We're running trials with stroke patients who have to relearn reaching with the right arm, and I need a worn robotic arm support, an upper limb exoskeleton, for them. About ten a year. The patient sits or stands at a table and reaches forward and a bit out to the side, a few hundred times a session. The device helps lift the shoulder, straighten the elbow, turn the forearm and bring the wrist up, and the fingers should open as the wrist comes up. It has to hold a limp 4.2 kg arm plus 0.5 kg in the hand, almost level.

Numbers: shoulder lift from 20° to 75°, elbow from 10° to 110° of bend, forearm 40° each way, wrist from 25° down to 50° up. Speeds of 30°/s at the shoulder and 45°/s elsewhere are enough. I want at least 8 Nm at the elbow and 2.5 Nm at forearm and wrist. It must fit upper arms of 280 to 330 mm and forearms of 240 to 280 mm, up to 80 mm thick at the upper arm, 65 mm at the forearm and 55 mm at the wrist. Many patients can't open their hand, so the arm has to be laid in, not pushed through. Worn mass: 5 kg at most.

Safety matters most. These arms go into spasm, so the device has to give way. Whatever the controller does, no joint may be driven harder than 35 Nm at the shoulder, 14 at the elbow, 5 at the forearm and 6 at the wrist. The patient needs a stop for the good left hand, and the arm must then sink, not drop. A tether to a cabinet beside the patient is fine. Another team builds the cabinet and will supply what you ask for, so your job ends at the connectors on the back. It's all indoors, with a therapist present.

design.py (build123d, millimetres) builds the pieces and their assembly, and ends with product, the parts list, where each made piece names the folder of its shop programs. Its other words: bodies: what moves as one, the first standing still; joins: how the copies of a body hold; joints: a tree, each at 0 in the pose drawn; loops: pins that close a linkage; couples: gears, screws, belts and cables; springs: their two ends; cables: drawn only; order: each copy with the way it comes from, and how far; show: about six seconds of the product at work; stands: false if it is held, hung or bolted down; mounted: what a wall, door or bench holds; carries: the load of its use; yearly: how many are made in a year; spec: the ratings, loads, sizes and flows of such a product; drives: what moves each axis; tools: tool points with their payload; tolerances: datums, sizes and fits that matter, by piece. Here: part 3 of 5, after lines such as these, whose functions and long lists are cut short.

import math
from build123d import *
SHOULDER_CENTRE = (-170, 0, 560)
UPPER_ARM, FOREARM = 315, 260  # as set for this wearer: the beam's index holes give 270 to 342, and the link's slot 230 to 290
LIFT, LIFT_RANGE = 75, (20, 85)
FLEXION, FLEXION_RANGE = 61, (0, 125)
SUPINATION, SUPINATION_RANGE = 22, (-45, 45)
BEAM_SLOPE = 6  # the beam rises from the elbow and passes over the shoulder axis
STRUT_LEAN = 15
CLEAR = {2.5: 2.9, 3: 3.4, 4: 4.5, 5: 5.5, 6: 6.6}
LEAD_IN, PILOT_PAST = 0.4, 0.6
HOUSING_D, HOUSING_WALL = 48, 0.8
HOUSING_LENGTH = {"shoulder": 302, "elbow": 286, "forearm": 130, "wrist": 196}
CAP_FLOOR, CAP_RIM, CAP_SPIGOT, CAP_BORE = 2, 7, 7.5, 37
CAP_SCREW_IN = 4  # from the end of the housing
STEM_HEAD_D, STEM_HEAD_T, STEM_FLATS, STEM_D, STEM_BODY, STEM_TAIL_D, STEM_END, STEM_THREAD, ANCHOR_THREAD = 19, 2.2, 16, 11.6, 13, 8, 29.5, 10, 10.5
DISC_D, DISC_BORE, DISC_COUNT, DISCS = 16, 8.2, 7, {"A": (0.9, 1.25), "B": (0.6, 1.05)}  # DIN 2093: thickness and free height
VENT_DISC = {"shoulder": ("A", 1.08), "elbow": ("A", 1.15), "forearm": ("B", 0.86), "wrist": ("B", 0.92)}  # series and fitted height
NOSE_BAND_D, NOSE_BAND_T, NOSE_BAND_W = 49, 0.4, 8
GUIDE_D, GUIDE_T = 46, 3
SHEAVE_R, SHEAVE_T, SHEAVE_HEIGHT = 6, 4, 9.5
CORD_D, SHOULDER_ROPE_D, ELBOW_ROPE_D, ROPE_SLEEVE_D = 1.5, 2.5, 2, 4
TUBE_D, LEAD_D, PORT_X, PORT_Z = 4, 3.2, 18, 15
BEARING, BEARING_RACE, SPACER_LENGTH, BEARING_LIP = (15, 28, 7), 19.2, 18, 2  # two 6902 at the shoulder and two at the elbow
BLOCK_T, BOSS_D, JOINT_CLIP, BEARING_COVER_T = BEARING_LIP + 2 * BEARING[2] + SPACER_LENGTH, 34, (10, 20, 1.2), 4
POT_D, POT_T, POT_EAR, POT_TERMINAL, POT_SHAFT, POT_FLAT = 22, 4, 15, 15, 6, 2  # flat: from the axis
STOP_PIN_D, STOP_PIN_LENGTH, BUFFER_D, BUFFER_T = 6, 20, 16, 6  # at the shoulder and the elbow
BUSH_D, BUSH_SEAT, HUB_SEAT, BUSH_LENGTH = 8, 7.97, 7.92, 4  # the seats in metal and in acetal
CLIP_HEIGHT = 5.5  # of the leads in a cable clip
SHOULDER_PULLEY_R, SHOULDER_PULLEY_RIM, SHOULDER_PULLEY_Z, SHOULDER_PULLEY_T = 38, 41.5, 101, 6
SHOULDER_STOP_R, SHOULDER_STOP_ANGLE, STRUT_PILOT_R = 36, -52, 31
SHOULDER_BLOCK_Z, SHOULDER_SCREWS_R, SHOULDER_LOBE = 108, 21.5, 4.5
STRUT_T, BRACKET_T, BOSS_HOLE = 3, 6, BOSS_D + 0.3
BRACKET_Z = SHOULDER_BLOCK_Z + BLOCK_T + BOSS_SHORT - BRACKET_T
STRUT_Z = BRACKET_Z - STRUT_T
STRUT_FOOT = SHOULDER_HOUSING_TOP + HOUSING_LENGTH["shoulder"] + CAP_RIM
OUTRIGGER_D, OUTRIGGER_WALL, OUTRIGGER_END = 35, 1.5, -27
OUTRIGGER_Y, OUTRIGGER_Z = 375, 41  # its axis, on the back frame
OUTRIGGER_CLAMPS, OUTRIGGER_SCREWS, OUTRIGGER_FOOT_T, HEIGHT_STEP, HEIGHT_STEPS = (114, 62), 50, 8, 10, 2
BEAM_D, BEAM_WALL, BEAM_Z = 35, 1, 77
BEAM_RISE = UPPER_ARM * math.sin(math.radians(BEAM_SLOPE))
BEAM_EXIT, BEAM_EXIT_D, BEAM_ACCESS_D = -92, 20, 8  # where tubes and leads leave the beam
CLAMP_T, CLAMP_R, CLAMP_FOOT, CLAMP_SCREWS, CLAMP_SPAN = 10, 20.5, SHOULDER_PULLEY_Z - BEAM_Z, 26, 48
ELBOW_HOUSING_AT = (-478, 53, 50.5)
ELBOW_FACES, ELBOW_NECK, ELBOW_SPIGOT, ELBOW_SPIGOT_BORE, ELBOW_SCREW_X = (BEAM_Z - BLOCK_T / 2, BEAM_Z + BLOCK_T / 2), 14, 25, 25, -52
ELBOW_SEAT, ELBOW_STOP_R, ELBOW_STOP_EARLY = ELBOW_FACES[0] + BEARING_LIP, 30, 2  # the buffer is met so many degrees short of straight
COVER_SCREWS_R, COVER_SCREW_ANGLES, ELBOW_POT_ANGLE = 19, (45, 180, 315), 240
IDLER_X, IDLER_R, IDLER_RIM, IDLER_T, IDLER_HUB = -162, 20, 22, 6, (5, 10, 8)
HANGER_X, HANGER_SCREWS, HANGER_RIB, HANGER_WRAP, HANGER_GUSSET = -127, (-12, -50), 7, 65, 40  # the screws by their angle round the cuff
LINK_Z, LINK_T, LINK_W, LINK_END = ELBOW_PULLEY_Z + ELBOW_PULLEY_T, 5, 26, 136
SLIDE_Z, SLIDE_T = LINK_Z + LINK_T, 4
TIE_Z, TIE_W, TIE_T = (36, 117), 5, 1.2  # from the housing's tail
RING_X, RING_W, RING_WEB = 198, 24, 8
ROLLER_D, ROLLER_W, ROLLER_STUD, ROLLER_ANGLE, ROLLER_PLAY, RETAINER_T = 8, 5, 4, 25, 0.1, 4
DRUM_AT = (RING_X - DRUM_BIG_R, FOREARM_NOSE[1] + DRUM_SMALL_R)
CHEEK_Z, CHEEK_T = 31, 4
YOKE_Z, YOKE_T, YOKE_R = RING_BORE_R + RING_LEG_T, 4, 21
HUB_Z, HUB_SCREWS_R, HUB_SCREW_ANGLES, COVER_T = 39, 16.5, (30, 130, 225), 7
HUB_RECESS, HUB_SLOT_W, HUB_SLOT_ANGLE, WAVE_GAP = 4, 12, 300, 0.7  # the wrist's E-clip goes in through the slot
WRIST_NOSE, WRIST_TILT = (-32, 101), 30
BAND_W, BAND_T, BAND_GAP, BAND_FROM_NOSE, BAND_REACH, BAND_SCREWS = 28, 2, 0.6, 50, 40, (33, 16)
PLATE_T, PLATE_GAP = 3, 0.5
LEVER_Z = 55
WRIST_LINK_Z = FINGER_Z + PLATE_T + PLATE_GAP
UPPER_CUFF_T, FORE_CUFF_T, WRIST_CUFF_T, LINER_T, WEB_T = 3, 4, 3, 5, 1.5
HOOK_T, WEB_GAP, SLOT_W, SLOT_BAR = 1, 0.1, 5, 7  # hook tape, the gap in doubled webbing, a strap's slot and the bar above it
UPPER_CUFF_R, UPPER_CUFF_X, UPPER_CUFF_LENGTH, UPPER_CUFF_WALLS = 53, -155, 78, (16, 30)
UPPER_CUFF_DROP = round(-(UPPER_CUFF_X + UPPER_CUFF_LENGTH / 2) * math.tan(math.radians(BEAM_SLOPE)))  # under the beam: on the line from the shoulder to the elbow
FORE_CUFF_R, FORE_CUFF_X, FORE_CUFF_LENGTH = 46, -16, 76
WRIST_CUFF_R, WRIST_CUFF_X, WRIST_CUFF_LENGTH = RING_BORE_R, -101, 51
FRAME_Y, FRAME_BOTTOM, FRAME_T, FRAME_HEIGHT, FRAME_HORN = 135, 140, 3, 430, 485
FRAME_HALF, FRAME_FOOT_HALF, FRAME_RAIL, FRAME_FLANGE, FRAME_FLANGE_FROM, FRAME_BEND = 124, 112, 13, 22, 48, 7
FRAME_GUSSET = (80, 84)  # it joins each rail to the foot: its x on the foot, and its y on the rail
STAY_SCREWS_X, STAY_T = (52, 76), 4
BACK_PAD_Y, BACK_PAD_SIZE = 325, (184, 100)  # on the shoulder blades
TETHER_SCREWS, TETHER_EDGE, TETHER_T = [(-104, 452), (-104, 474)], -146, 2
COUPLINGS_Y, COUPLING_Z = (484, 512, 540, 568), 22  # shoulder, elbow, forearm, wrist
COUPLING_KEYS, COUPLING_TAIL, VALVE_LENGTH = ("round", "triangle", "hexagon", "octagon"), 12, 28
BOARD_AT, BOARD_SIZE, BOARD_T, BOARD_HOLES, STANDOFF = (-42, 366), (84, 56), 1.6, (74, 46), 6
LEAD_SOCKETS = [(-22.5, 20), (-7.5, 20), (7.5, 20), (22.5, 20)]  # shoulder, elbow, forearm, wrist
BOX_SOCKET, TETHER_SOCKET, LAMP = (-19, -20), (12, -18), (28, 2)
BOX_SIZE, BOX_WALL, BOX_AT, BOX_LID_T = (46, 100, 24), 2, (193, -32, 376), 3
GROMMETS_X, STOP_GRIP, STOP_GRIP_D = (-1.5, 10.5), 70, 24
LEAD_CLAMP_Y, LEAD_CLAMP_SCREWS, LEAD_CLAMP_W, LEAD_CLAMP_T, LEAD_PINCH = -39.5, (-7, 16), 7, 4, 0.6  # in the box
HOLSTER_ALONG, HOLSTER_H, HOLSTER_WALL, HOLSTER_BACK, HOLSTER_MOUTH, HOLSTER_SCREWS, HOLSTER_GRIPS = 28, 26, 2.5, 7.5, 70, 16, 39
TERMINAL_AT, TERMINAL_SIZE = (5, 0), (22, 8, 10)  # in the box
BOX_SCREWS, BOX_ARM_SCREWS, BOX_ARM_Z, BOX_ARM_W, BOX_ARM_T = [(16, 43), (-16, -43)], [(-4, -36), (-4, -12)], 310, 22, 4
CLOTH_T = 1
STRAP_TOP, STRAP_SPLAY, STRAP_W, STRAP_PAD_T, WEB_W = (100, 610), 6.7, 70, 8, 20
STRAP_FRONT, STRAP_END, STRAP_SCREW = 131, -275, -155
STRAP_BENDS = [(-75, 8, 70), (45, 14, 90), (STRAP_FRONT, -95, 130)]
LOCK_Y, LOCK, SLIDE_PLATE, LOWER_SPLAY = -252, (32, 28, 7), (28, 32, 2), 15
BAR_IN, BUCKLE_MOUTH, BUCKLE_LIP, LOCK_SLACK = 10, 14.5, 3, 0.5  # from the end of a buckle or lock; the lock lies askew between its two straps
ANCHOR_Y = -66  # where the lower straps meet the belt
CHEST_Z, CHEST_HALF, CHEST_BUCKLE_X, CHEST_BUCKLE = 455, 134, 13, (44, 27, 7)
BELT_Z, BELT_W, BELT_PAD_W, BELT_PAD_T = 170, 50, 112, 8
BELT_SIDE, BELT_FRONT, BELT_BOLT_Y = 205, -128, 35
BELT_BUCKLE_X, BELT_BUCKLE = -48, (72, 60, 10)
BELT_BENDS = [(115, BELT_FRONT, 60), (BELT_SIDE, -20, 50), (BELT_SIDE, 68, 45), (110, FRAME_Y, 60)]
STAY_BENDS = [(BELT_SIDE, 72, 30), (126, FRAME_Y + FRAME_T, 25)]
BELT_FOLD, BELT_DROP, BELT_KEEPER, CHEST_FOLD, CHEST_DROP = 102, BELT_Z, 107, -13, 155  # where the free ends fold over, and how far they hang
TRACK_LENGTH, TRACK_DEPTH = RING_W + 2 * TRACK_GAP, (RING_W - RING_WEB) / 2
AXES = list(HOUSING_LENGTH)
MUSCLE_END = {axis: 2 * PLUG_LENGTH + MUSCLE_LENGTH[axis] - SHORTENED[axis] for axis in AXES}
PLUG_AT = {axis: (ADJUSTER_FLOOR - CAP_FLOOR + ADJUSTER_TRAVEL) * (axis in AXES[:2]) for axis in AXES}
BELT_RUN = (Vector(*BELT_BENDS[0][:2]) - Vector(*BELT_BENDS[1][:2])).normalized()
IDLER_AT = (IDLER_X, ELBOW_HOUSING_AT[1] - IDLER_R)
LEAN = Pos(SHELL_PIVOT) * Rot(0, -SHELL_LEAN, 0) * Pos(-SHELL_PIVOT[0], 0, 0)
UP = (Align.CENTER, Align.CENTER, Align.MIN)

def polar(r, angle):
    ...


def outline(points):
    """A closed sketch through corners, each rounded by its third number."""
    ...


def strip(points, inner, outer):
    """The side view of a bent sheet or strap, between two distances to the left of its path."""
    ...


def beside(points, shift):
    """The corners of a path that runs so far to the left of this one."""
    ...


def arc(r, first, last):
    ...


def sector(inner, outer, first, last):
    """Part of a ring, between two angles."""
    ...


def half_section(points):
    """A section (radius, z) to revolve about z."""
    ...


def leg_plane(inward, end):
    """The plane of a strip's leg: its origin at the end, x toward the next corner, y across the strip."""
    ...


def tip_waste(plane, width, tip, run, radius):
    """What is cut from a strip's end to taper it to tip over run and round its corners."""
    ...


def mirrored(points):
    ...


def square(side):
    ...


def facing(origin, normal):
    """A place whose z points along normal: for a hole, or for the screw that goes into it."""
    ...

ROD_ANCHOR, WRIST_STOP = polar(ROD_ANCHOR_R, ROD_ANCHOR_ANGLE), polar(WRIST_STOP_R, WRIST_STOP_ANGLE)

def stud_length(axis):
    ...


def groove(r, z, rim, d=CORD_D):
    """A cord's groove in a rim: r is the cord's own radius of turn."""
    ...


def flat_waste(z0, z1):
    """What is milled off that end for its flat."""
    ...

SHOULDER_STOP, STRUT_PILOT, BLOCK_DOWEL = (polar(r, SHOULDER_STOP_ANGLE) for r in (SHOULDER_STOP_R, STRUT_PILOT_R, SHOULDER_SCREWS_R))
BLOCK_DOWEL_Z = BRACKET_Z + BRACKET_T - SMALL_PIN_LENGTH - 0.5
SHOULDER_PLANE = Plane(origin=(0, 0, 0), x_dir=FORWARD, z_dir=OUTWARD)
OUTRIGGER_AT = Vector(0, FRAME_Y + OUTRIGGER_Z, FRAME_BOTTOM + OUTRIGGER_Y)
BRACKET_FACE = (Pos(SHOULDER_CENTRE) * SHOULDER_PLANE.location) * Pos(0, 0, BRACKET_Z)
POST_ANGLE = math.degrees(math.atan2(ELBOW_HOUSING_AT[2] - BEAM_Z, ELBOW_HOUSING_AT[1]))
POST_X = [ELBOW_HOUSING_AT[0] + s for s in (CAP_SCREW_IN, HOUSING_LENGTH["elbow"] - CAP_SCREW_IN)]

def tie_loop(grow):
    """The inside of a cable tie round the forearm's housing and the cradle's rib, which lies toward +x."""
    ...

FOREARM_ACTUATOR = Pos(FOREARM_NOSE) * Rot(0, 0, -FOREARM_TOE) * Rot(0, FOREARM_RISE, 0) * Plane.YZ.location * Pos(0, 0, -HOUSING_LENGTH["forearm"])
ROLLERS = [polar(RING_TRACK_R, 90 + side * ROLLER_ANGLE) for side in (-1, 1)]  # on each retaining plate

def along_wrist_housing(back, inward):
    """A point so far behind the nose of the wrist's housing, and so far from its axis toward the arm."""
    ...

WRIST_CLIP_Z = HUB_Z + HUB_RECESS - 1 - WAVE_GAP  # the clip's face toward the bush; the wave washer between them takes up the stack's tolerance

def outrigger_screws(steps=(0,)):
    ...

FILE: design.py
def stay_screws():
    return [(side * x, BELT_Z - FRAME_BOTTOM) for side in (1, -1) for x in STAY_SCREWS_X]


def strap_screws():
    x, z = STRAP_TOP[0] - STRAP_SCREW * math.sin(math.radians(STRAP_SPLAY)), STRAP_TOP[1] + STRAP_SCREW * math.cos(math.radians(STRAP_SPLAY))
    return [(side * x, z - FRAME_BOTTOM) for side in (1, -1)]


def board_posts():
    return [(BOARD_AT[0] + x * BOARD_HOLES[0], BOARD_AT[1] + y * BOARD_HOLES[1]) for x, y in square(1)]


def box_arm_screws():
    return [(-x, BOX_ARM_Z - FRAME_BOTTOM) for x in (87, 103)]


def make_back_frame():
    """z = 0 is the face toward the wearer. Its flanges run up past the outrigger's clamps, and carry the arm's moment down to the belt."""
    low, top, inner, ear = FRAME_FLANGE_FROM, FRAME_HEIGHT, FRAME_HALF - FRAME_RAIL, BOX_ARM_Z - FRAME_BOTTOM
    foot = [(FRAME_FOOT_HALF, 18, 10), (FRAME_FOOT_HALF, low, 10), (FRAME_HALF, low)]
    gusset = [(FRAME_GUSSET[0], 42, 20), (inner, FRAME_GUSSET[1], 40)]
    with BuildPart() as part:
        with BuildSketch():
            add(outline([*foot, (FRAME_HALF, top), (-72, top, 15), (-90, FRAME_HORN, 6), (-FRAME_HALF, FRAME_HORN, 6), *mirrored(foot)]))
            add(outline([*gusset, (inner, 290, 20), (88, 316, 20), (-88, 316, 20), (-inner, 290, 20), (-inner, ear + 14, 4), (-80, ear + 7, 6), (-80, ear - 7, 6), (-inner, ear - 14, 4), *mirrored(gusset)]), mode=Mode.SUBTRACT)
            for left, right, below in ((72, 102, 336), (5, 52, 330), (-71, -13, 330), (-inner, -87, 342)):
                add(outline([(left, below, 11), (right, below, 11), (right, top - 16, 11), (left, top - 16, 11)]), mode=Mode.SUBTRACT)
        extrude(amount=FRAME_T)
        for side in (1, -1):
            edge = side * (FRAME_HALF + FRAME_BEND)
            extrude(Plane.XZ.offset(-top) * strip([(side * (FRAME_HALF - 1), 0), (edge, 0, FRAME_BEND), (edge, FRAME_FLANGE)], 0, side * FRAME_T), top - low)
        with BuildSketch(Plane.YZ):
            add(outline([(low, 14), (low, 30), (low + 160, 30), (low + 160, FRAME_FLANGE)]))
        extrude(amount=FRAME_HALF + FRAME_BEND, both=True, mode=Mode.SUBTRACT)
        for size, spots in ((CLEAR[4], stay_screws()), (CLEAR[5], outrigger_screws(range(-HEIGHT_STEPS, HEIGHT_STEPS + 1))), (4, strap_screws() + TETHER_SCREWS + box_arm_screws()), (3, board_posts())):
            with Locations(*spots):
                Hole(size / 2)
    return part.part


def make_tether_plate():
    """Built in the frame's place. Its flange takes the four air couplings."""
    low, top, t = COUPLINGS_Y[0] - 16, COUPLINGS_Y[-1] + 18, TETHER_T
    with BuildPart() as part:
        extrude(outline([(-90, 440, 6), (-90, top, 4), (TETHER_EDGE, top), (TETHER_EDGE, low - 6, 3), (-118, 440, 8)]), t)
        extrude(Plane.XZ.offset(-top) * strip([(TETHER_EDGE + 1, t), (TETHER_EDGE - t, t, t), (TETHER_EDGE - t, COUPLING_Z + 8)], 0, t), top - low)
        fillet(part.edges().filter_by(Axis.X).group_by(Axis.Z)[-1], 6)
        with Locations(*TETHER_SCREWS):
            Hole(CLEAR[4] / 2)
        with Locations(*(facing((TETHER_EDGE - t, y, COUPLING_Z - FRAME_T), (1, 0, 0)) for y in COUPLINGS_Y)):
            Hole(10.4 / 2, 4)
    return part.part


def make_connector_board():
    with BuildPart() as part:
        with BuildSketch():
            RectangleRounded(*BOARD_SIZE, 3)
            with GridLocations(*BOARD_HOLES, 2, 2):
                Circle(3.2 / 2, mode=Mode.SUBTRACT)
        extrude(amount=BOARD_T)
    return part.part


def make_board_cover():
    """z = 0 lies on the board's face; the sockets stand through its windows, and the lamp shows through a hole."""
    w, h, tall, skirt = BOARD_SIZE[0] + 5, BOARD_SIZE[1] + 5, 6.5, BOARD_T + STANDOFF - 0.5
    with BuildPart() as part:
        with BuildSketch(Plane.XY.offset(-skirt)):
            RectangleRounded(w, h, 5)
        extrude(amount=skirt + tall)
        fillet(part.edges().group_by(Axis.Z)[-1], 2)
        with BuildSketch(Plane.XY.offset(-skirt)):
            RectangleRounded(w - 3.2, h - 3.2, 3.4)
        extrude(amount=skirt + tall - 1.6, mode=Mode.SUBTRACT)
        with BuildSketch():
            with GridLocations(*BOARD_HOLES, 2, 2):
                Circle(3.5)
        extrude(amount=tall - 1)
        with BuildSketch():
            with GridLocations(*BOARD_HOLES, 2, 2):
                Circle(CLEAR[3] / 2)
            with Locations(LAMP):
                Circle(3)
            for size, spots in (((13.2, 8), LEAD_SOCKETS), ((24, 8), [BOX_SOCKET]), ((27, 11), [TETHER_SOCKET])):
                with Locations(*spots):
                    Rectangle(*size)
        extrude(amount=tall, mode=Mode.SUBTRACT)
    return part.part


def make_box_arm():
    """Built in the product's frame. It reaches from the back frame under the left arm to the box."""
    (x, y, z), t = BOX_AT, BOX_ARM_T
    with BuildPart() as part:
        extrude(Plane.XY.offset(BOX_ARM_Z) * strip([(80, FRAME_Y), (122, FRAME_Y, 3.5 * t), (x - 27, 85, 3.5 * t), (x - 27, y + t, 2.5 * t), (x + 4, y + t)], -t, 0), BOX_ARM_W / 2, both=True)
        extrude(Plane.XZ.offset(-y - t) * outline([(x - 12, BOX_ARM_Z), (x + 4, BOX_ARM_Z), (x + 4, z - 5, 6), (x - 12, z - 5, 6)]), t)
        with Locations(*(facing((-u, FRAME_Y, BOX_ARM_Z), (0, 1, 0)) for u, _ in box_arm_screws()), *(facing((x + u, y, z + v), (0, 1, 0)) for u, v in BOX_ARM_SCREWS)):
            Hole(CLEAR[4] / 2, 5)
    return part.part


def lead_clamp_screws():
    return [(x, LEAD_CLAMP_Y) for x in LEAD_CLAMP_SCREWS]


def lead_clamp_half(tall):
    """The bar that clamps the two leads, or the anvil under it. z = 0 is the face where they meet, and its grooves are smaller than the leads."""
    with BuildPart() as part:
        with BuildSketch():
            SlotArc(Edge.make_line(*lead_clamp_screws()), LEAD_CLAMP_W)
        extrude(amount=tall)
        with Locations(*(facing((x, LEAD_CLAMP_Y, 0), (0, 1, 0)) for x in GROMMETS_X)):
            Hole((TUBE_D - LEAD_PINCH) / 2)
    return part.part


def make_lead_clamp():
    with BuildPart() as part:
        add(lead_clamp_half(LEAD_CLAMP_T))
        with Locations(*lead_clamp_screws()):
            Hole(3.2 / 2)
    return part.part


def make_box_body():
    """z = 0 is its back. Its lead and that of the stop leave underneath, and are clamped on an anvil inside. A fence holds the terminal block."""
    w, h, deep = BOX_SIZE
    with BuildPart() as part:
        with BuildSketch():
            RectangleRounded(w, h, 6)
        extrude(amount=deep)
        with BuildSketch(Plane.XY.offset(BOX_WALL)):
            RectangleRounded(w - 2 * BOX_WALL, h - 2 * BOX_WALL, 6 - BOX_WALL)
        extrude(amount=deep, mode=Mode.SUBTRACT)
        with BuildSketch():
            with Locations(*BOX_SCREWS):
                Circle(5.5)
        extrude(amount=deep)
        with Locations(*BOX_ARM_SCREWS):
            Cylinder(5, 7, align=UP)
        add(Pos(0, 0, deep / 2) * lead_clamp_half(-deep / 2))
        with BuildSketch():
            with Locations(TERMINAL_AT):
                Rectangle(TERMINAL_SIZE[0] + 3.4, TERMINAL_SIZE[1] + 3.4)
                Rectangle(TERMINAL_SIZE[0] + 0.4, TERMINAL_SIZE[1] + 0.4, mode=Mode.SUBTRACT)
        extrude(amount=BOX_WALL + 4)
        with Locations(*BOX_ARM_SCREWS):
            Hole(5 / 2, 8)  # for M4 inserts
        with Locations(*((*spot, deep / 2) for spot in lead_clamp_screws())):
            Hole(2.3 / 2, 7)
        with Locations(*BOX_SCREWS):
            Hole(CLEAR[3] / 2)
            Hole(6.4 / 2, deep - 4)
        with Locations(*(facing((x, -h / 2, deep / 2), (0, 1, 0)) for x in GROMMETS_X)):
            Hole(8 / 2, 4)
    return part.part


def make_box_lid():
    """Its screws come from behind, so that its face is plain. A notch in the seam takes a thumbnail."""
    w, h, _ = BOX_SIZE
    with BuildPart() as part:
        with BuildSketch():
            RectangleRounded(w, h, 6)
        extrude(amount=BOX_LID_T + 4)
        fillet(part.edges().group_by(Axis.Z)[-1], 2.5)
        with BuildSketch():
            RectangleRounded(w - 2 * BOX_WALL, h - 2 * BOX_WALL, 6 - BOX_WALL)
            with Locations(*BOX_SCREWS):
                Circle(5.5, mode=Mode.SUBTRACT)
        extrude(amount=BOX_LID_T + 4 - BOX_WALL, mode=Mode.SUBTRACT)
        with Locations(*BOX_SCREWS):
            Hole(4 / 2, BOX_LID_T + 2)  # for M3 inserts
        with Locations((w / 2, h / 2 - 16)):
            Box(BOX_WALL, 18, 5, mode=Mode.SUBTRACT)
    return part.part

# ================================================================ harness
# A shoulder strap's x runs forward and its y up, from the top of the shoulder; its layers lie under the webbing's path.
STRAP_BACK = (-FRAME_Y, STRAP_SCREW + 18, 15)
PAD_START = tuple(Vector(*STRAP_BACK[:2]) + (Vector(*STRAP_BENDS[0][:2]) - Vector(*STRAP_BACK[:2])) * 0.38)[:2]


def strap_layer(outer, inner, margin):
    end, width = (STRAP_FRONT, STRAP_END + margin), STRAP_W - 2 * margin
    with BuildPart() as part:
        extrude(strip([PAD_START, *STRAP_BENDS, end], -inner, -outer), width / 2, both=True)
        extrude(tip_waste(leg_plane(STRAP_BENDS[-1], end), width, width - 30, 100, 14 - margin), 20, both=True, mode=Mode.SUBTRACT)
        extrude(tip_waste(leg_plane(STRAP_BENDS[0], PAD_START), width, width - 16, 35, 12 - margin), 20, both=True, mode=Mode.SUBTRACT)
    return part.part


def make_shoulder_pad():
    return strap_layer(WEB_T + CLOTH_T, WEB_T + CLOTH_T + STRAP_PAD_T, 0)


def make_shoulder_pad_cover():
    return strap_layer(WEB_T, WEB_T + CLOTH_T, 3)


def round_the_bar(bar, onward, out):
    """A webbing's corners round the bar of a buckle or a lock and back under its lip, where it lies doubled. bar: the spot on its path beneath the bar."""
    r = WEB_T
    return [(*tuple(Vector(*bar) + Vector(*onward) * u + Vector(*out) * h)[:2], radius) for u, h, radius in ((r, 0, r), (r, 2 * r, r), (-1, 2 * r, r), (-5, WEB_GAP, r + WEB_T))]


def hanging_end(path, width, drop):
    """The free end of a webbing with this path: it folds over at 45 degrees, and hangs."""
    heading = (Vector(*path[-1]) - Vector(*path[-2][:2])).normalized()
    flat = Plane(origin=path[-1], x_dir=heading, z_dir=Vector(0, 0, 1).cross(heading))
    r, half, slant = WEB_T, width / 2, width * math.sqrt(2)
    lead = math.pi * (r + 0.38 * WEB_T)  # what its edges advance along the fold
    aside = lead / math.sqrt(2)
    fold = flat * Plane(origin=(0, -half, WEB_T + r), x_dir=(1, -1, 0), z_dir=(1, 1, 0)).location
    with BuildPart() as part:
        extrude(fold * sector(r, r + WEB_T, -90, 90), slant + lead)
        for start, first in ((0, -90), (slant, 90)):
            add(fold * Pos(0, 0, start) * Solid.extrude_linear_with_rotation(sector(r / 2, 4 * r, first, first + 180), (0, 0, 0), (0, 0, lead), -180), mode=Mode.SUBTRACT)
        extrude(flat * outline([(0, -half), (width, half), (0, half)]), WEB_T)
        extrude(flat.offset(WEB_T + 2 * r) * Pos(aside, aside) * outline([(0, -half), (width, half), (width, drop - aside, 2), (0, drop - aside, 2)]), WEB_T)
    return part.part


LOCK_BAR = LOCK[0] / 2 - BAR_IN - LOCK_SLACK


def make_shoulder_webbing():
    """Its end goes round the lock's upper bar, and is sewn back."""
    end = [*round_the_bar((STRAP_FRONT, LOCK_Y + LOCK_BAR), (0, -1), (1, 0)), (STRAP_FRONT + WEB_GAP, LOCK_Y + LOCK[0] / 2 + 1.5 * WEB_W)]
    with BuildPart() as part:
        extrude(strip([(-FRAME_Y, STRAP_SCREW - 14), STRAP_BACK, *STRAP_BENDS, *end], -WEB_T, 0), WEB_W / 2, both=True)
        with Locations(facing((-FRAME_Y, STRAP_SCREW, 0), (1, 0, 0))):
            Hole(CLEAR[4] / 2, 3)
    return part.part


def make_lower_strap():
    """From the belt up through the ladder lock, where it is set; its free end hangs in front. Its origin is at the lock's height."""
    foot = 2 * WEB_T - ANCHOR_Y
    path = [(foot, -188), (foot, -160, 20), (STRAP_FRONT, -34, 20), *round_the_bar((STRAP_FRONT, -LOCK_BAR), (0, 1), (1, 0)), (STRAP_FRONT + WEB_GAP, -36, 20), (105, -270)]
    with BuildPart() as part:
        extrude(strip(path, 0, WEB_T), WEB_W / 2, both=True)
    return part.part


def make_strap_anchor():
    """A tab on the belt's slanted front, to which the lower strap is sewn."""
    fold = Vector(*BELT_BENDS[1][:2]) + BELT_RUN * ((ANCHOR_Y - BELT_BENDS[1][1]) / BELT_RUN.Y)
    with BuildPart() as part:
        extrude(strip([tuple(fold + BELT_RUN * 28)[:2], (fold.X, fold.Y, 2 * WEB_T), (fold.X + 22, fold.Y)], -WEB_T, 0), 10, both=True)
    return part.part


def buckle_end(centre, size, y, side):
    """The turn of a webbing that comes to a buckle from the wearer's right (-1) or left (1), with its outer face at y."""
    return round_the_bar((centre + side * (size[0] / 2 - BAR_IN), y), (-side, 0), (0, -1))


def sewn_end(centre, size, y, width):
    """From the cut end of a webbing that is sewn back on itself, round the buckle's left bar."""
    return [(centre + size[0] / 2 + 1.5 * width, y - WEB_GAP), *reversed(buckle_end(centre, size, y, 1))]


CHEST_FACE = -STRAP_FRONT - WEB_T


def make_right_chest_strap():
    """It is set in the buckle, and its free end hangs down the chest."""
    path = [(-CHEST_HALF, CHEST_FACE), *buckle_end(CHEST_BUCKLE_X, CHEST_BUCKLE, CHEST_FACE, -1), (CHEST_FOLD, CHEST_FACE - WEB_GAP)]
    with BuildPart() as part:
        extrude(strip(path, 0, WEB_T), WEB_W / 2, both=True)
        add(hanging_end(path, WEB_W, CHEST_DROP))
    return part.part


def make_left_chest_strap():
    with BuildPart() as part:
        extrude(strip([*sewn_end(CHEST_BUCKLE_X, CHEST_BUCKLE, CHEST_FACE, WEB_W), (CHEST_HALF, CHEST_FACE)], 0, WEB_T), WEB_W / 2, both=True)
    return part.part


def belt_bolts():
    return [facing((side * BELT_SIDE, BELT_BOLT_Y, 0), (side, 0, 0)) for side in (-1, 1)]


def belt_screws():
    return [facing((side * x, FRAME_Y, 0), (0, 1, 0)) for side in (-1, 1) for x in STAY_SCREWS_X]


def belt_layer(outer, inner, width, tip, holes):
    """The belt's path runs from the left front round the back; its inside is to the left."""
    path = [(66, BELT_FRONT), *BELT_BENDS]
    path += mirrored(path)
    with BuildPart() as part:
        extrude(strip(path, outer, inner), width / 2, both=True)
        for inward, end in ((path[1], path[0]), (path[-2], path[-1])):
            extrude(tip_waste(leg_plane(inward, end), width, tip, 20, 10), 16, both=True, mode=Mode.SUBTRACT)
        for places, hole in zip((belt_bolts(), belt_screws()), holes):
            with Locations(*places):
                Hole(hole / 2, 20)
    return part.part


def make_hip_pad():
    return belt_layer(WEB_T + CLOTH_T, WEB_T + CLOTH_T + BELT_PAD_T, BELT_PAD_W, 70, (20, 16))


def make_hip_pad_cover():
    return belt_layer(WEB_T, WEB_T + CLOTH_T, BELT_PAD_W - 10, 52, (8, 6))


def make_belt_webbing():
    """Its left end is sewn round the buckle. Its right end is set in the buckle, runs back through a keeper and over the strap's anchor, and hangs at the hip."""
    (x, y, _), side = mirrored(BELT_BENDS)[-1], Vector(*BELT_BENDS[1][:2]) + BELT_RUN * BELT_FOLD
    step = BELT_BUCKLE_X - BELT_BUCKLE[0] / 2 - 2
    lifted, corner, fold = beside([(step - 4, y), (x, y, 40), (-side.X, side.Y)], WEB_T + WEB_GAP)
    path = [*sewn_end(BELT_BUCKLE_X, BELT_BUCKLE, y, BELT_W), *BELT_BENDS, *mirrored(BELT_BENDS), *buckle_end(BELT_BUCKLE_X, BELT_BUCKLE, y, -1), (step, y - WEB_GAP, 2 * WEB_T), (*lifted, WEB_T), corner, fold]
    with BuildPart() as part:
        extrude(strip(path, 0, WEB_T), BELT_W / 2, both=True)
        add(hanging_end(path, BELT_W, BELT_DROP))
        with Locations(*belt_bolts()):
            Hole(8 / 2, 4)
        with Locations(*belt_screws()):
            Hole(6 / 2, 4)
    return part.part


STAY_RUN = (Vector(*STAY_BENDS[1][:2]) - Vector(*STAY_BENDS[0][:2])).normalized()
HOLSTER_SEAT = Plane(origin=Vector(*STAY_BENDS[0][:2]) + STAY_RUN * HOLSTER_ALONG, x_dir=STAY_RUN.cross(Vector(0, 0, 1)), z_dir=(0, 0, 1)).location * Pos(STAY_T, 0, 0)


def holster_screws(x):
    return [facing((x, 0, side * HOLSTER_SCREWS / 2), (-1, 0, 0)) for side in (1, -1)]


def make_stop_holster():
    """It lies on the left hip stay with x = 0. The stop's grip snaps in from the side, button up."""
    centre, r = HOLSTER_BACK + STOP_GRIP_D / 2, STOP_GRIP_D / 2
    with BuildPart() as part:
        with BuildSketch():
            add(outline([(0, -8, 1.5), (centre - 4, -10), (centre - 4, 10), (0, 8, 1.5)]))
            with Locations((centre, 0)):
                SlotArc(arc(r + HOLSTER_WALL / 2, HOLSTER_MOUTH, 360 - HOLSTER_MOUTH), HOLSTER_WALL)
                Circle(r, mode=Mode.SUBTRACT)
        extrude(amount=HOLSTER_H / 2, both=True)
        with Locations(*holster_screws(0)):
            Hole(2.3 / 2, HOLSTER_BACK + 1)
    return part.part


def make_hip_stay():
    """It ties the frame's foot to the side of the belt, and ends in the white hip plate. Turned over, it fits the other side."""
    side = BELT_BENDS[1]
    tip = tuple(Vector(*side[:2]) + BELT_RUN * 44)[:2]
    rear = FRAME_Y + FRAME_T
    path = [tip, side, *STAY_BENDS, (STAY_SCREWS_X[0] - 8, rear)]
    plate, arm = 78, 30
    with BuildPart() as part:
        extrude(strip(path, -STAY_T, 0), arm / 2, both=True)
        extrude(strip([tip, side, (BELT_SIDE, BELT_BOLT_Y + 14)], -STAY_T, 0), plate / 2, both=True)
        extrude(tip_waste(leg_plane(side, tip), plate, 50, 26, 6), 6, both=True, mode=Mode.SUBTRACT)
        for way in (1, -1):
            extrude(Plane.YZ.offset(BELT_SIDE) * outline([(6, way * plate / 2), (BELT_BOLT_Y + 14, way * arm / 2), (BELT_BOLT_Y + 15, way * (plate / 2 + 1))]), 6, both=True, mode=Mode.SUBTRACT)
        with Locations(belt_bolts()[1]):
            Hole(CLEAR[6] / 2, 6)
        with Locations(*(facing((x, rear, 0), (0, 1, 0)) for x in STAY_SCREWS_X)):
            Hole(CLEAR[4] / 2, 6)
        with Locations(*(HOLSTER_SEAT * place for place in holster_screws(-STAY_T))):
            Hole(3.2 / 2, 6)
    return part.part


def make_back_pad():
    with BuildPart() as part:
        with BuildSketch():
            RectangleRounded(*BACK_PAD_SIZE, 25)
        extrude(amount=BELT_PAD_T)
    return part.part


# ================================================================ bought parts
def socket(part_top, across, depth):
    """A screw's hexagon socket."""
    return Solid.extrude(Plane.XY.offset(part_top) * outline([polar(across / math.sqrt(3), 60 * k) for k in range(6)]), (0, 0, -depth))


def shank(d, length):
    return [(0, -length), (d / 2 - 0.1 * d, -length), (d / 2, 0.1 * d - length)]


def make_cap_screw(d, length):
    head = {3: 5.5, 4: 7, 5: 8.5, 6: 10}[d] / 2
    with BuildPart() as part:
        revolve(half_section([*shank(d, length), (d / 2, 0), (head, 0), (head, 0.9 * d), (head - 0.1 * d, d), (0, d)]), Axis.Z)
        add(socket(d, 0.8 * d, 0.55 * d), mode=Mode.SUBTRACT)
    return part.part


def make_button_screw(d, length):
    head, tall = (0.95 if d < 6 else 0.875) * d, 0.55 * d
    with BuildPart() as part:
        revolve(half_section([*shank(d, length), (d / 2, 0), (head, 0), (head, 0.15 * tall), (0.75 * head, 0.72 * tall, 0.6 * d), (0.42 * head, tall), (0, tall)]), Axis.Z)
        add(socket(tall, 0.62 * d, 0.6 * tall), mode=Mode.SUBTRACT)
    return part.part


def make_anchor_screw():
    """A spanner turns it with the tendon through its bore."""
    with BuildPart() as part:
        revolve(half_section([*shank(8, 10), (4, 0), (0, 0)]), Axis.Z)
        with BuildSketch():
            RegularPolygon(13 / 2, 6, major_radius=False)
        extrude(amount=5.3)
        Hole(3 / 2)
    return part.part


def make_countersunk_screw(d, length):
    with BuildPart() as part:
        revolve(half_section([*shank(d, length), (d / 2, -0.617 * d), (1.117 * d, 0), (0, 0)]), Axis.Z)
        add(socket(0, 0.64 * d, 0.44 * d), mode=Mode.SUBTRACT)
    return part.part


def make_tapping_screw(length):
    with BuildPart() as part:
        revolve(half_section([(0, -length), (1.45, 1.5 - length), (1.45, 0), (2.8, 0), (2.8, 2.2, 1.2), (0, 2.2)]), Axis.Z)
        with Locations((0, 0, 2.2)):
            with PolarLocations(0, 2, angular_range=180):
                Box(3, 0.6, 2.4, mode=Mode.SUBTRACT)
    return part.part


def make_shoulder_screw(d, grip, thread, length, head, tall):
    """z = 0 is under its head."""
    with BuildPart() as part:
        revolve(half_section([*shank(thread, grip + length), (thread / 2, -grip), (d / 2 - 0.01, -grip), (d / 2 - 0.01, 0), (head / 2, 0), (head / 2, tall, 0.4 * tall), (0, tall)]), Axis.Z)
        add(socket(tall, 0.6 * thread, tall), mode=Mode.SUBTRACT)
    return part.part


def make_nut(d, across, tall):
    with BuildPart() as part:
        with BuildSketch():
            RegularPolygon(across / 2, 6, major_radius=False)
            Circle(d / 2, mode=Mode.SUBTRACT)
        extrude(amount=tall)
    return part.part


def make_lock_nut(d):
    """ISO 10511, with its nylon insert."""
    across, hexagon, tall = {3: (5.5, 2.4, 4), 4: (7, 3.2, 5)}[d]
    with BuildPart() as part:
        add(make_nut(d, across, hexagon))
        revolve(half_section([(d / 2, hexagon), (0.47 * across, hexagon), (0.47 * across, tall, 0.12 * d), (d / 2, tall)]), Axis.Z)
    return part.part


def make_ring(bore, outside, length):
    """A washer, sleeve or bearing ring that stands on z = 0."""
    with BuildPart() as part:
        revolve(half_section([(bore / 2, 0), (outside / 2, 0), (outside / 2, length), (bore / 2, length)]), Axis.Z)
    return part.part


def make_o_ring(bore, cord):
    with BuildPart() as part:
        Torus((bore + cord) / 2, cord / 2)
    return part.part


def make_vent_spring(axis):
    """Disc springs in series, as they are fitted; the first stands on z = 0 with its outer edge."""
    (series, tall), inner, outer, seat = VENT_DISC[axis], DISC_BORE / 2, DISC_D / 2, 0.4
    t = DISCS[series][0]
    disc = [(outer, 0), (outer - seat, 0), (inner, tall - t), (inner, tall), (inner + seat, tall), (outer, t)]
    with BuildPart() as part:
        with BuildSketch(Plane.XZ):
            for k in range(DISC_COUNT):
                add(outline([(r, k * tall + (tall - z if k % 2 else z)) for r, z in disc]))
        revolve(axis=Axis.Z)
    return part.part


def make_idler():
    """With its bearing's outer ring and balls."""
    bore, half = IDLER_HUB[1] / 2 + 0.05, IDLER_T / 2
    with BuildPart() as part:
        revolve(half_section([(bore, -half), (IDLER_RIM, -half), *groove(IDLER_R, 0, IDLER_RIM, ELBOW_ROPE_D), (IDLER_RIM, half), (bore, half)]), Axis.Z)
    return part.part


def make_insert(d, length):
    with BuildPart() as part:
        revolve(half_section([(d / 2, 0), (d / 2 + 0.5, 0), (d / 2 + 0.5, -length), (d / 2, -length)]), Axis.Z)
    return part.part


def make_dowel(d, length):
    with BuildPart() as part:
        Cylinder(d / 2, length, align=UP)
        chamfer(part.edges().filter_by(GeomType.CIRCLE), 0.3)
    return part.part


def make_outer_ring(bearing, race):
    """With its balls and seals."""
    _, outside, width = bearing
    r, lip = outside / 2, outside / 2 - 1.4
    with BuildPart() as part:
        revolve(half_section([(race / 2 + 0.05, 0.3), (lip, 0.3), (lip, 0), (r, 0), (r, width), (lip, width), (lip, width - 0.3), (race / 2 + 0.05, width - 0.3)]), Axis.Z)
    return part.part


def make_e_clip(groove_d, outside, t):
    """It opens toward +x."""
    with BuildPart() as part:
        with BuildSketch():
            Circle(outside / 2)
            Circle(groove_d / 2, mode=Mode.SUBTRACT)
            Rectangle(outside, 0.82 * groove_d, align=(Align.MIN, Align.CENTER), mode=Mode.SUBTRACT)
        extrude(amount=t)
    return part.part


def make_bush():
    """z = 0 is under its flange."""
    with BuildPart() as part:
        revolve(half_section([(3.01, -BUSH_LENGTH), (BUSH_D / 2 - 0.2, -BUSH_LENGTH), (BUSH_D / 2, 0.5 - BUSH_LENGTH), (BUSH_D / 2, 0), (5, 0), (5, 1), (3.01, 1)]), Axis.Z)
    return part.part


def make_roller_stud():
    """The stud of a cam follower, with the needles; z = 0 lies on the plate, and its thread points to +z."""
    r = ROLLER_STUD / 2
    with BuildPart() as part:
        revolve(half_section([(0, -ROLLER_W - 1), (3, -ROLLER_W - 1), (3, -0.5), (3.6, -0.5), (3.6, 0), (r, 0), (r, 7.6), (r - LEAD_IN, 8), (0, 8)]), Axis.Z)
    return part.part


def make_pot_case():
    """Its ear points to +x and its terminal to -y."""
    with BuildPart() as part:
        Cylinder(POT_D / 2, POT_T, align=UP)
        extrude(outline([(0, -3.5), (POT_EAR + 3.5, -3.5, 3), (POT_EAR + 3.5, 3.5, 3), (0, 3.5)]), 1.5)
        extrude(outline([(-4, -POT_TERMINAL), (4, -POT_TERMINAL), (4, 0), (-4, 0)]), POT_T)
        revolve(half_section([(0, 0), (5.1, 0), (5.1, 1), (7.2, 1), (7.2, 3), (5.1, 3), (5.1, POT_T), (0, POT_T)]), Axis.Z, mode=Mode.SUBTRACT)
        with Locations((POT_EAR, 0)):
            Hole(3.2 / 2)
    return part.part


def make_pot_rotor():
    with BuildPart() as part:
        revolve(half_section([(POT_SHAFT / 2, 0), (5, 0), (5, 1.2), (7, 1.2), (7, 2.8), (5, 2.8), (5, POT_T), (POT_SHAFT / 2, POT_T)]), Axis.Z)
        add(flat_waste(0, POT_T) & Solid.make_cylinder(4, POT_T))
    return part.part


def make_air_elbow():
    """Its M5 stud points to -z, and the tube goes in from +x."""
    with BuildPart() as part:
        Cylinder(2.5, 4, align=(Align.CENTER, Align.CENTER, Align.MAX))
        with BuildSketch():
            RegularPolygon(4, 6, major_radius=False)
        extrude(amount=PORT_Z - 5.5)
        revolve(half_section([(0, PORT_Z - 5.5), (5, PORT_Z - 5.5), (5, PORT_Z + 5.5, 3), (0, PORT_Z + 5.5)]), Axis.Z)
        revolve(Plane.XY.offset(PORT_Z) * outline([(0, 0), (0, 4.6), (PORT_X - 3, 4.6), (PORT_X - 3, 3), (PORT_X - 2, 3), (PORT_X - 2, 5), (PORT_X, 5), (PORT_X, 0)]), Axis((0, 0, PORT_Z), (1, 0, 0)))
        with Locations((0, 0, -4)):
            Hole(1, PORT_Z + 5.5)
        with Locations(facing((PORT_X, 0, PORT_Z), (1, 0, 0))):
            Hole(1, PORT_X)
            Hole(TUBE_D / 2 + 0.05, 12)
    return part.part


def make_throttle_elbow():
    """An air elbow that lets air in freely, and out past a needle."""
    with BuildPart() as part:
        add(make_air_elbow())
        with Locations((0, 0, PORT_Z + 5.5)):
            Cylinder(2.5, 6, align=UP)
    return part.part


def make_coupling(key):
    """A quick coupling for the tether, whose mouth takes only the plug with its key; its M10 x 1 thread points to -z and ends in an M5 port."""
    with BuildPart() as part:
        revolve(half_section([(2.5, -COUPLING_TAIL), (4.3, -COUPLING_TAIL), (4.3, -7), (5, -7), (5, 0), (7, 0), (7, 6), (8.5, 6), (8.5, 21), (7.5, 23), (3, 23), (3, 8), (1.25, 8), (1.25, 6 - COUPLING_TAIL), (2.5, 6 - COUPLING_TAIL)]), Axis.Z)
        with BuildSketch():
            RegularPolygon(8, 6, major_radius=False)
            Circle(2, mode=Mode.SUBTRACT)
        extrude(amount=5)
        with BuildSketch(Plane.XY.offset(19)):
            if key == "round":
                Circle(5.5)
            else:
                RegularPolygon(*{"triangle": (7, 3), "hexagon": (6.1, 6), "octagon": (5.8, 8)}[key])
        extrude(amount=4, mode=Mode.SUBTRACT)
    return part.part


def make_relief_valve():
    """Its M5 stud points to -z and screws into a coupling; the tube goes in at the other end, and the valve stands out to +x."""
    with BuildPart() as part:
        revolve(half_section([(1.25, -4), (2.5, -4), (2.5, 0), (4.5, 0), (4.5, VALVE_LENGTH), (2.05, VALVE_LENGTH), (2.05, VALVE_LENGTH - 12), (1.25, VALVE_LENGTH - 12)]), Axis.Z)
        revolve(Plane.XY.offset(9) * outline([(3, 0), (3, 5), (15, 5, 1), (15, 0)]), Axis((0, 0, 9), (1, 0, 0)))
    return part.part


def make_saddle_washer():
    with BuildPart() as part:
        Cylinder(7, STRUT_Z - SHOULDER_PULLEY_Z - SHOULDER_PULLEY_T / 2 - HOUSING_D / 2 + 2, align=UP)
        with Locations(facing((0, 0, STRUT_Z - SHOULDER_PULLEY_Z - SHOULDER_PULLEY_T / 2), (0, 1, 0))):
            Hole(HOUSING_D / 2)
        Hole(CLEAR[4] / 2)
    return part.part


def make_cable_tie():
    with BuildPart() as part:
        extrude(tie_loop(TIE_T) - tie_loop(0), TIE_W / 2, both=True)
        with Locations(Rot(0, 0, 270) * Pos(HOUSING_D / 2 + TIE_T + 2, 0, 0)):
            Box(5, 8, TIE_W + 3)
    return part.part


def make_knob(d, tall, thread, length):
    with BuildPart() as part:
        revolve(half_section([*shank(thread, length), (thread / 2, 0), (0.36 * d, 0), (0.36 * d, 0.35 * tall), (d / 2, 0.4 * tall), (d / 2, tall, 0.15 * d), (0, tall)]), Axis.Z)
        with BuildSketch(Plane.XY.offset(0.36 * tall)):
            with PolarLocations(0.56 * d, 10):
                Circle(0.1 * d)
        extrude(amount=tall, mode=Mode.SUBTRACT)
    return part.part


def make_tee_nut(d, barrel, flange):
    """z = 0 is the belt's outer face. The barrel ends just short of it, so that the screw clamps the cloth and then draws up solid."""
    cloth = WEB_T + CLOTH_T
    with BuildPart() as part:
        revolve(half_section([(d / 2, -0.2), (barrel / 2, -0.2), (barrel / 2, -cloth), (flange / 2, -cloth), (flange / 2, -cloth - d / 4), (barrel / 2, -cloth - d / 4), (barrel / 2, -7), (d / 2, -7)]), Axis.Z)
    return part.part


def make_cable_clip():
    """The leads run along x."""
    with BuildPart() as part:
        with BuildSketch():
            RectangleRounded(12, 12, 2)
        extrude(amount=1.2)
        with BuildSketch(Plane.YZ):
            with Locations((0, CLIP_HEIGHT)):
                Circle(5)
                Circle(4, mode=Mode.SUBTRACT)
        extrude(amount=3, both=True)
    return part.part


def make_outrigger_cap():
    """A blind plug, whose barb bites in the tube's bore."""
    r, bore = OUTRIGGER_D / 2, OUTRIGGER_D / 2 - OUTRIGGER_WALL
    spigot, barb, inside = bore - 0.2, bore + 0.2, bore - 1.6
    with BuildPart() as part:
        revolve(half_section([(0, 1), (inside, 1), (inside, -5), (spigot - 0.2, -5), (barb, -3), (barb, -2), (spigot, -2), (spigot, 0), (r, 0), (r, 3, 2), (0, 3)]), Axis.Z)
    return part.part


def make_beam_cap():
    """Its barb bites in the tube's bore, and its rounded mouth guards the tubes and leads."""
    r, bore = BEAM_D / 2, BEAM_D / 2 - BEAM_WALL
    spigot, barb, inside = bore - 0.2, bore + 0.2, bore - 1.6
    with BuildPart() as part:
        revolve(half_section([(10, 5), (9, 4), (9, 2), (inside, 2), (inside, -5), (spigot - 0.2, -5), (barb, -3), (barb, -2), (spigot, -2), (spigot, 0), (r, 0), (r, 4), (r - 1, 5)]), Axis.Z)
    return part.part


def make_beam_grommet():
    """It lines the hole where tubes and leads leave the beam, whose axis is x."""
    r, hole = BEAM_D / 2, BEAM_EXIT_D / 2
    with BuildPart() as part:
        for inner, outer, rim in ((r - BEAM_WALL - 1, r - BEAM_WALL, hole + 2), (r - BEAM_WALL, r, hole), (r, r + 1, hole + 2)):
            add(Rot(0, 90, 0) * Pos(0, 0, -r) * make_ring(2 * inner, 2 * outer, 2 * r) & make_ring(2 * hole - 2, 2 * rim, 2 * r))
    return part.part


def buckle_body(size, width):
    """It lies along x on z = 0. At each end the webbing goes in under a lip and round a bar, and the lip bites on it as it comes back."""
    length, across, t = size
    with BuildPart() as part:
        with BuildSketch():
            RectangleRounded(length, across, 0.08 * across)
        extrude(amount=t)
        fillet(part.edges().group_by(Axis.Z)[-1], 1.2)
        with PolarLocations(length / 2, 2):
            Box(2 * BUCKLE_LIP, width + 2, 2 * WEB_T + WEB_GAP, align=UP, mode=Mode.SUBTRACT)
            with Locations((-BUCKLE_LIP, 0, 0)):
                Box(BUCKLE_MOUTH - BUCKLE_LIP, width + 2, t, align=(Align.MAX, Align.CENTER, Align.MIN), mode=Mode.SUBTRACT)
            with Locations(facing((-BAR_IN, 0, 2 * WEB_T), (0, 1, 0))):
                Cylinder(WEB_T, width + 2)
    return part.part


def make_buckle(size, width):
    """A closed side-release buckle."""
    length, across, t = size
    with BuildPart() as part:
        add(buckle_body(size, width))
        with Locations((-0.04 * length, 0.62 * across), (-0.04 * length, -0.62 * across)):
            Cylinder(0.22 * across, t, align=UP, mode=Mode.SUBTRACT)
        with Locations((0.14 * length, 0, t)):
            Box(0.8, across, 3, mode=Mode.SUBTRACT)
        with Locations((-0.02 * length, 0, t / 2)):
            Box(0.26 * length, across - 5, t - 3.6, mode=Mode.SUBTRACT)  # the prongs lie in here
    return part.part


def make_strap_slide():
    with BuildPart() as part:
        with BuildSketch():
            RectangleRounded(*SLIDE_PLATE[:2], 4)
            with GridLocations(0, 11, 1, 2):
                Rectangle(WEB_W + 1, 5, mode=Mode.SUBTRACT)
        extrude(amount=SLIDE_PLATE[2])
    return part.part


def make_belt_keeper():
    """It bridges the doubled belt, which runs along z, and is sewn down by its two feet on y = 0."""
    half, tall = BELT_W / 2 + 1, 3 * WEB_T + 0.5
    side = [(half, tall, 0.5), (half, 0, 2), (half + 12, 0)]
    with BuildPart() as part:
        extrude(strip([*mirrored(side), *side], 0, WEB_T), 4, both=True)
    return part.part


def make_socket(length, width, tall):
    """A keyed socket on the board, with its plug in it."""
    with BuildPart() as part:
        Box(length, width, 7, align=UP)
        Box(length - 1.6, width - 1.6, tall, align=UP)
        with Locations((0, width / 2, 3)):
            Box(3, 1.6, 4, align=UP, mode=Mode.SUBTRACT)
    return part.part


def make_standoff():
    """Its M3 stud points to -z."""
    with BuildPart() as part:
        with BuildSketch():
            RegularPolygon(2.5, 6, major_radius=False)
        extrude(amount=STANDOFF)
        Cylinder(1.5, FRAME_T, align=(Align.CENTER, Align.CENTER, Align.MAX))
        with Locations((0, 0, STANDOFF)):
            Hole(1.5, STANDOFF - 1)
    return part.part


def make_stop_grip():
    """The lead comes in at z = 0."""
    with BuildPart() as part:
        revolve(half_section([(0, 0), (4, 0), (STOP_GRIP_D / 2, 12, 8), (STOP_GRIP_D / 2, STOP_GRIP - 15, 10), (18, STOP_GRIP - 6, 2), (18, STOP_GRIP), (0, STOP_GRIP)]), Axis.Z)
    return part.part


def make_stop_button():
    """A mushroom that a thumb, a palm or the thigh presses, and that stays down until it is twisted."""
    with BuildPart() as part:
        revolve(half_section([(0, 0), (9, 0), (9, 6), (15, 6), (15, 13, 4), (0, 15)]), Axis.Z)
    return part.part


def make_terminal_block():
    """The leads come in at -y and +y."""
    with BuildPart() as part:
        Box(*TERMINAL_SIZE, align=UP)
    return part.part


def make_inertial_sensor():
    with BuildPart() as part:
        Box(20, 26, 1.6, align=UP)
        Box(5, 5, 2.6, align=UP)
        with Locations((0, -10, 0)):
            Box(10, 4, 6, align=UP)
    return part.part


def make_grommet():
    """z = 0 is the wall's outer face."""
    with BuildPart() as part:
        revolve(half_section([(2.1, 1.5), (5.5, 1.5), (5.5, 0), (4, 0), (4, -BOX_WALL), (5.5, -BOX_WALL), (5.5, -BOX_WALL - 1.5), (2.1, -BOX_WALL - 1.5)]), Axis.Z)
    return part.part


def make_free_plug():
    """The lead comes in at z = 0."""
    with BuildPart() as part:
        revolve(half_section([(0, 0), (2, 0), (3.5, -4), (3.5, -12), (4, -12), (4, -17), (2.75, -17), (2.75, -21), (0, -21)]), Axis.Z)
    return part.part


# ================================================================ places
SHOULDER = Pos(SHOULDER_CENTRE) * SHOULDER_PLANE.location
STRUT = SHOULDER * Rot(0, 0, -STRUT_LEAN)
UPPER = SHOULDER * Rot(0, 0, LIFT - 90)
PULLEY = UPPER * Rot(0, 0, -BEAM_SLOPE)
BEAM = UPPER * Pos(UPPER_ARM, 0, 0) * Rot(0, 0, -BEAM_SLOPE)
FORE = UPPER * Pos(UPPER_ARM, 0, 0) * Rot(0, 0, FLEXION)
WRIST = FORE * Pos(FOREARM, 0, 0) * Rot(SUPINATION, 0, 0)
HAND = WRIST * Rot(90, 0, 0)
SHELL = HAND * LEAN
BACK = Plane(origin=(0, FRAME_Y, FRAME_BOTTOM), x_dir=(-1, 0, 0), z_dir=(0, 1, 0)).location
WORLD, OVER, ALONG = Location(), Rot(180, 0, 0), Plane.YZ.location
TENDON_Z = SHOULDER_PULLEY_Z + SHOULDER_PULLEY_T / 2

ACTUATOR = {
    "shoulder": STRUT * Plane(origin=(-SHOULDER_PULLEY_R, CAP_RIM - STRUT_FOOT, TENDON_Z), x_dir=(0, 0, 1), z_dir=(0, 1, 0)).location,
    "elbow": BEAM * Pos(ELBOW_HOUSING_AT) * ALONG * Rot(0, 0, POST_ANGLE),
    "forearm": FORE * FOREARM_ACTUATOR * Rot(0, 0, 115),
    "wrist": HAND * Plane(origin=(*along_wrist_housing(HOUSING_LENGTH["wrist"] + CAP_RIM, 0), YOKE_Z + YOKE_T - HOUSING_D / 2), x_dir=(*polar(1, 90 - WRIST_TILT), 0), z_dir=(*polar(1, -WRIST_TILT), 0)).location,
}
NOSE = {axis: ACTUATOR[axis] * Pos(0, 0, HOUSING_LENGTH[axis]) for axis in AXES}
PORTED = {axis: ACTUATOR[axis] * Pos(0, 0, PLUG_AT[axis]) for axis in AXES}
BLIND = {axis: PORTED[axis] * Pos(0, 0, MUSCLE_END[axis]) for axis in AXES}
AIR_ELBOW = {axis: PORTED[axis] * Pos(0, 0, -stud_length(axis)) * Rot(0, 0, turn) * OVER for axis, turn in zip(AXES, (250, 215, 300, 215))}
VENTS = {axis: BLIND[axis] * OVER for axis in AXES}
GUIDES = {axis: BLIND[axis] * Pos(0, 0, STEM_HEAD_T) for axis in AXES}
SHEAVE = GUIDES["wrist"] * Pos(0, 0, GUIDE_T + SHEAVE_HEIGHT) * Rot(0, 90, 0)
TAIL = {axis: ACTUATOR[axis] * OVER for axis in AXES}


def radial(axis, front, side, lift=0):
    """The place of a screw into a cap, on the +x or -x side of an actuator."""
    lift += (NOSE_BAND_D - HOUSING_D) / 2 * (axis == "forearm")
    z = HOUSING_LENGTH[axis] - CAP_SCREW_IN if front else CAP_SCREW_IN
    return ACTUATOR[axis] * facing((side * (HOUSING_D / 2 + lift), 0, z), (side, 0, 0))


def on_face(frame, spots, z, down=False):
    return [frame * Pos(x, y, z) * (OVER if down else WORLD) for x, y in spots]


CAP_SCREW_SIDES = [("shoulder", 0, -1), ("shoulder", 1, -1), *((axis, front, side) for axis in AXES[2:] for front in (0, 1) for side in (1, -1))]
CLAMPS = [PULLEY * Pos(x * CLAMP_SPAN / 2, BEAM_RISE, BEAM_Z) * Rot(0, -90, 0) for x in (-1, 1)]
OUTRIGGER_COLLARS = [BACK * Plane(origin=(x, OUTRIGGER_Y, OUTRIGGER_Z), x_dir=(0, 1, 0), z_dir=(1, 0, 0)).location for x in OUTRIGGER_CLAMPS]
OUTRIGGER_CAP = Pos(OUTRIGGER_AT) * Pos(OUTRIGGER_END, 0, 0) * ALONG
HANGER = BEAM * Pos(HANGER_X, 0, BEAM_Z) * Rot(0, -90, 0)
IDLER_COLLAR = BEAM * Plane(origin=(IDLER_X, 0, BEAM_Z), x_dir=(0, 0, 1), z_dir=(1, 0, 0)).location
IDLER = BEAM * Pos(*IDLER_AT, ELBOW_HOUSING_AT[2])
POSTS = [BEAM * Pos(x, 0, BEAM_Z) * ALONG * Rot(0, 0, POST_ANGLE) for x in POST_X]
UPPER_CUFF = BEAM * Pos(UPPER_CUFF_X + UPPER_CUFF_LENGTH / 2, -UPPER_CUFF_DROP, 0) * Rot(0, 90, 0)
FORE_CUFF = FORE * Pos(FORE_CUFF_X + FORE_CUFF_LENGTH / 2, 0, 0) * Rot(0, 90, 0)
RING = WRIST * Plane(origin=(RING_X - FOREARM, 0, 0), x_dir=(0, 0, 1), z_dir=(1, 0, 0)).location
WRIST_CUFF = RING * Pos(0, 0, WRIST_CUFF_X + WRIST_CUFF_LENGTH / 2 + FOREARM - RING_X) * Rot(0, 0, 90)
TRACK_SIDES = [FORE * Pos(RING_X, 0, 0) * Rot(0, 0, turn) * Pos(TRACK_LENGTH / 2, 0, 0) * ALONG for turn in (180, 0)]
ROLLER_PLACES = [side * Pos(*spot) for side in TRACK_SIDES for spot in ROLLERS]
BAND = ACTUATOR["wrist"] * Pos(0, 0, HOUSING_LENGTH["wrist"] + CAP_RIM - BAND_FROM_NOSE) * Rot(0, 180, 0)
DRUM = FORE * Pos(*DRUM_AT, 0)

SHOULDER_POT_Z, ELBOW_POT_Z = BRACKET_Z + BRACKET_T + BEARING_COVER_T, ELBOW_FACES[1] + BEARING_COVER_T
POTS = [STRUT * Pos(0, 0, SHOULDER_POT_Z) * Rot(0, 0, SHOULDER_STOP_ANGLE), BEAM * Pos(0, 0, ELBOW_POT_Z) * Rot(0, 0, ELBOW_POT_ANGLE), DRUM * Pos(0, 0, CHEEK_Z) * Rot(0, 0, 180) * OVER, HAND * Pos(0, 0, HUB_Z) * Rot(0, 0, 90) * OVER]
WRIST_SHAFT = HAND * Pos(0, 0, WRIST_LINK_Z + PLATE_T) * OVER
WRIST_CLIP = HAND * Pos(0, 0, WRIST_CLIP_Z - 0.7) * Rot(0, 0, HUB_SLOT_ANGLE - 180)
POT_ROTORS = [PULLEY * Pos(0, 0, SHOULDER_POT_Z), FORE * Pos(0, 0, ELBOW_POT_Z), DRUM * Pos(0, 0, CHEEK_Z - POT_T), HAND * Pos(0, 0, HUB_Z - POT_T)]
SHOULDER_BEARINGS = [STRUT * Pos(0, 0, SHOULDER_BLOCK_Z + BEARING_LIP + k * (BEARING[2] + SPACER_LENGTH)) for k in (0, 1)]
ELBOW_BEARINGS = [BEAM * Pos(0, 0, ELBOW_SEAT + k * (BEARING[2] + SPACER_LENGTH)) for k in (0, 1)]
BUSHES = [DRUM * Pos(0, 0, SLIDE_Z) * OVER, DRUM * Pos(0, 0, CHEEK_Z + CHEEK_T), HAND * Pos(0, 0, LEVER_Z - 1), HAND * Pos(0, 0, HUB_Z + HUB_RECESS) * OVER]
STOP_PINS = [STRUT * Pos(*SHOULDER_STOP, SHOULDER_BLOCK_Z - BUFFER_T - 1), BEAM * Pos(-ELBOW_STOP_R, 0, LINK_Z)]
SMALL_PINS = [HAND * Pos(*WRIST_STOP, YOKE_Z + 1), STRUT * Pos(*BLOCK_DOWEL, BLOCK_DOWEL_Z)]
BOARD = BACK * Pos(*BOARD_AT, FRAME_T + STANDOFF)
BOARD_FACE = BOARD * Pos(0, 0, BOARD_T)
BOX = Pos(BOX_AT) * Rot(90, 0, 0)
HOLSTER = Pos(0, 0, BELT_Z) * HOLSTER_SEAT
STOP = HOLSTER * Pos(HOLSTER_BACK + STOP_GRIP_D / 2, 0, -HOLSTER_GRIPS)
GROMMETS = [BOX * facing((x, -BOX_SIZE[1] / 2, BOX_SIZE[2] / 2), (0, -1, 0)) for x in GROMMETS_X]
SENSOR, TERMINAL = BOX * Pos(9, 22, BOX_WALL), BOX * Pos(*TERMINAL_AT, BOX_WALL)
FREE_PLUG = HAND * facing((-290, 240, 107), (0.75, -0.18, -0.63))
COUPLINGS = [BACK * facing((TETHER_EDGE - 2 * TETHER_T, y, COUPLING_Z), (-1, 0, 0)) for y in COUPLINGS_Y]
VALVES = [BACK * Plane(origin=(TETHER_EDGE - 2 * TETHER_T + COUPLING_TAIL, y, COUPLING_Z), x_dir=(0, 0, 1), z_dir=(1, 0, 0)).location for y in COUPLINGS_Y]
CLIPS = [BACK * Pos(-40, FRAME_HEIGHT - 8, FRAME_T) * Rot(0, 0, 90), BACK * Pos(-107, 303, FRAME_T) * Rot(0, 0, -110), BRACKET_FACE * Pos(-61, -19, BRACKET_T) * Rot(0, 0, -10), FORE * Pos(128, -19, SLIDE_Z + SLIDE_T), HAND * Pos(-36, 45, YOKE_Z) * Rot(0, 0, -90) * OVER]
BELT = Pos(0, 0, BELT_Z)
BELT_BOLTS, BELT_SCREWS = ([BELT * place for place in places] for places in (belt_bolts(), belt_screws()))
STAYS = [BELT * Rot(0, 180, 0), BELT]
ANCHORS = [Pos(0, 0, 10) * place for place in STAYS]


def strap_place(side, splay, x, z):
    return Pos(side * x, 0, z) * Rot(0, -side * splay, 0) * Plane(origin=(0, 0, 0), x_dir=(0, -1, 0), z_dir=(-1, 0, 0)).location


STRAPS = [strap_place(side, STRAP_SPLAY, *STRAP_TOP) for side in (-1, 1)]
LOCK_AT = (STRAPS[1] * Pos(0, LOCK_Y, 0)).position
LOWER_STRAPS = [strap_place(side, LOWER_SPLAY, LOCK_AT.X, LOCK_AT.Z) for side in (-1, 1)]
LOCKS = [strap_place(side, (STRAP_SPLAY + LOWER_SPLAY) / 2, LOCK_AT.X, LOCK_AT.Z) * Pos(STRAP_FRONT - WEB_T, 0, 0) * ALONG for side in (-1, 1)]
COLLAR_RUN = Vector(*STRAP_BENDS[2][:2]) - Vector(*STRAP_BENDS[1][:2])
SLIDES = [place * Plane(origin=Vector(*STRAP_BENDS[1][:2]) + COLLAR_RUN * 0.46, x_dir=(0, 0, -1), z_dir=(-COLLAR_RUN.Y, COLLAR_RUN.X, 0)).location for place in STRAPS]
CHEST = Pos(0, 0, CHEST_Z)
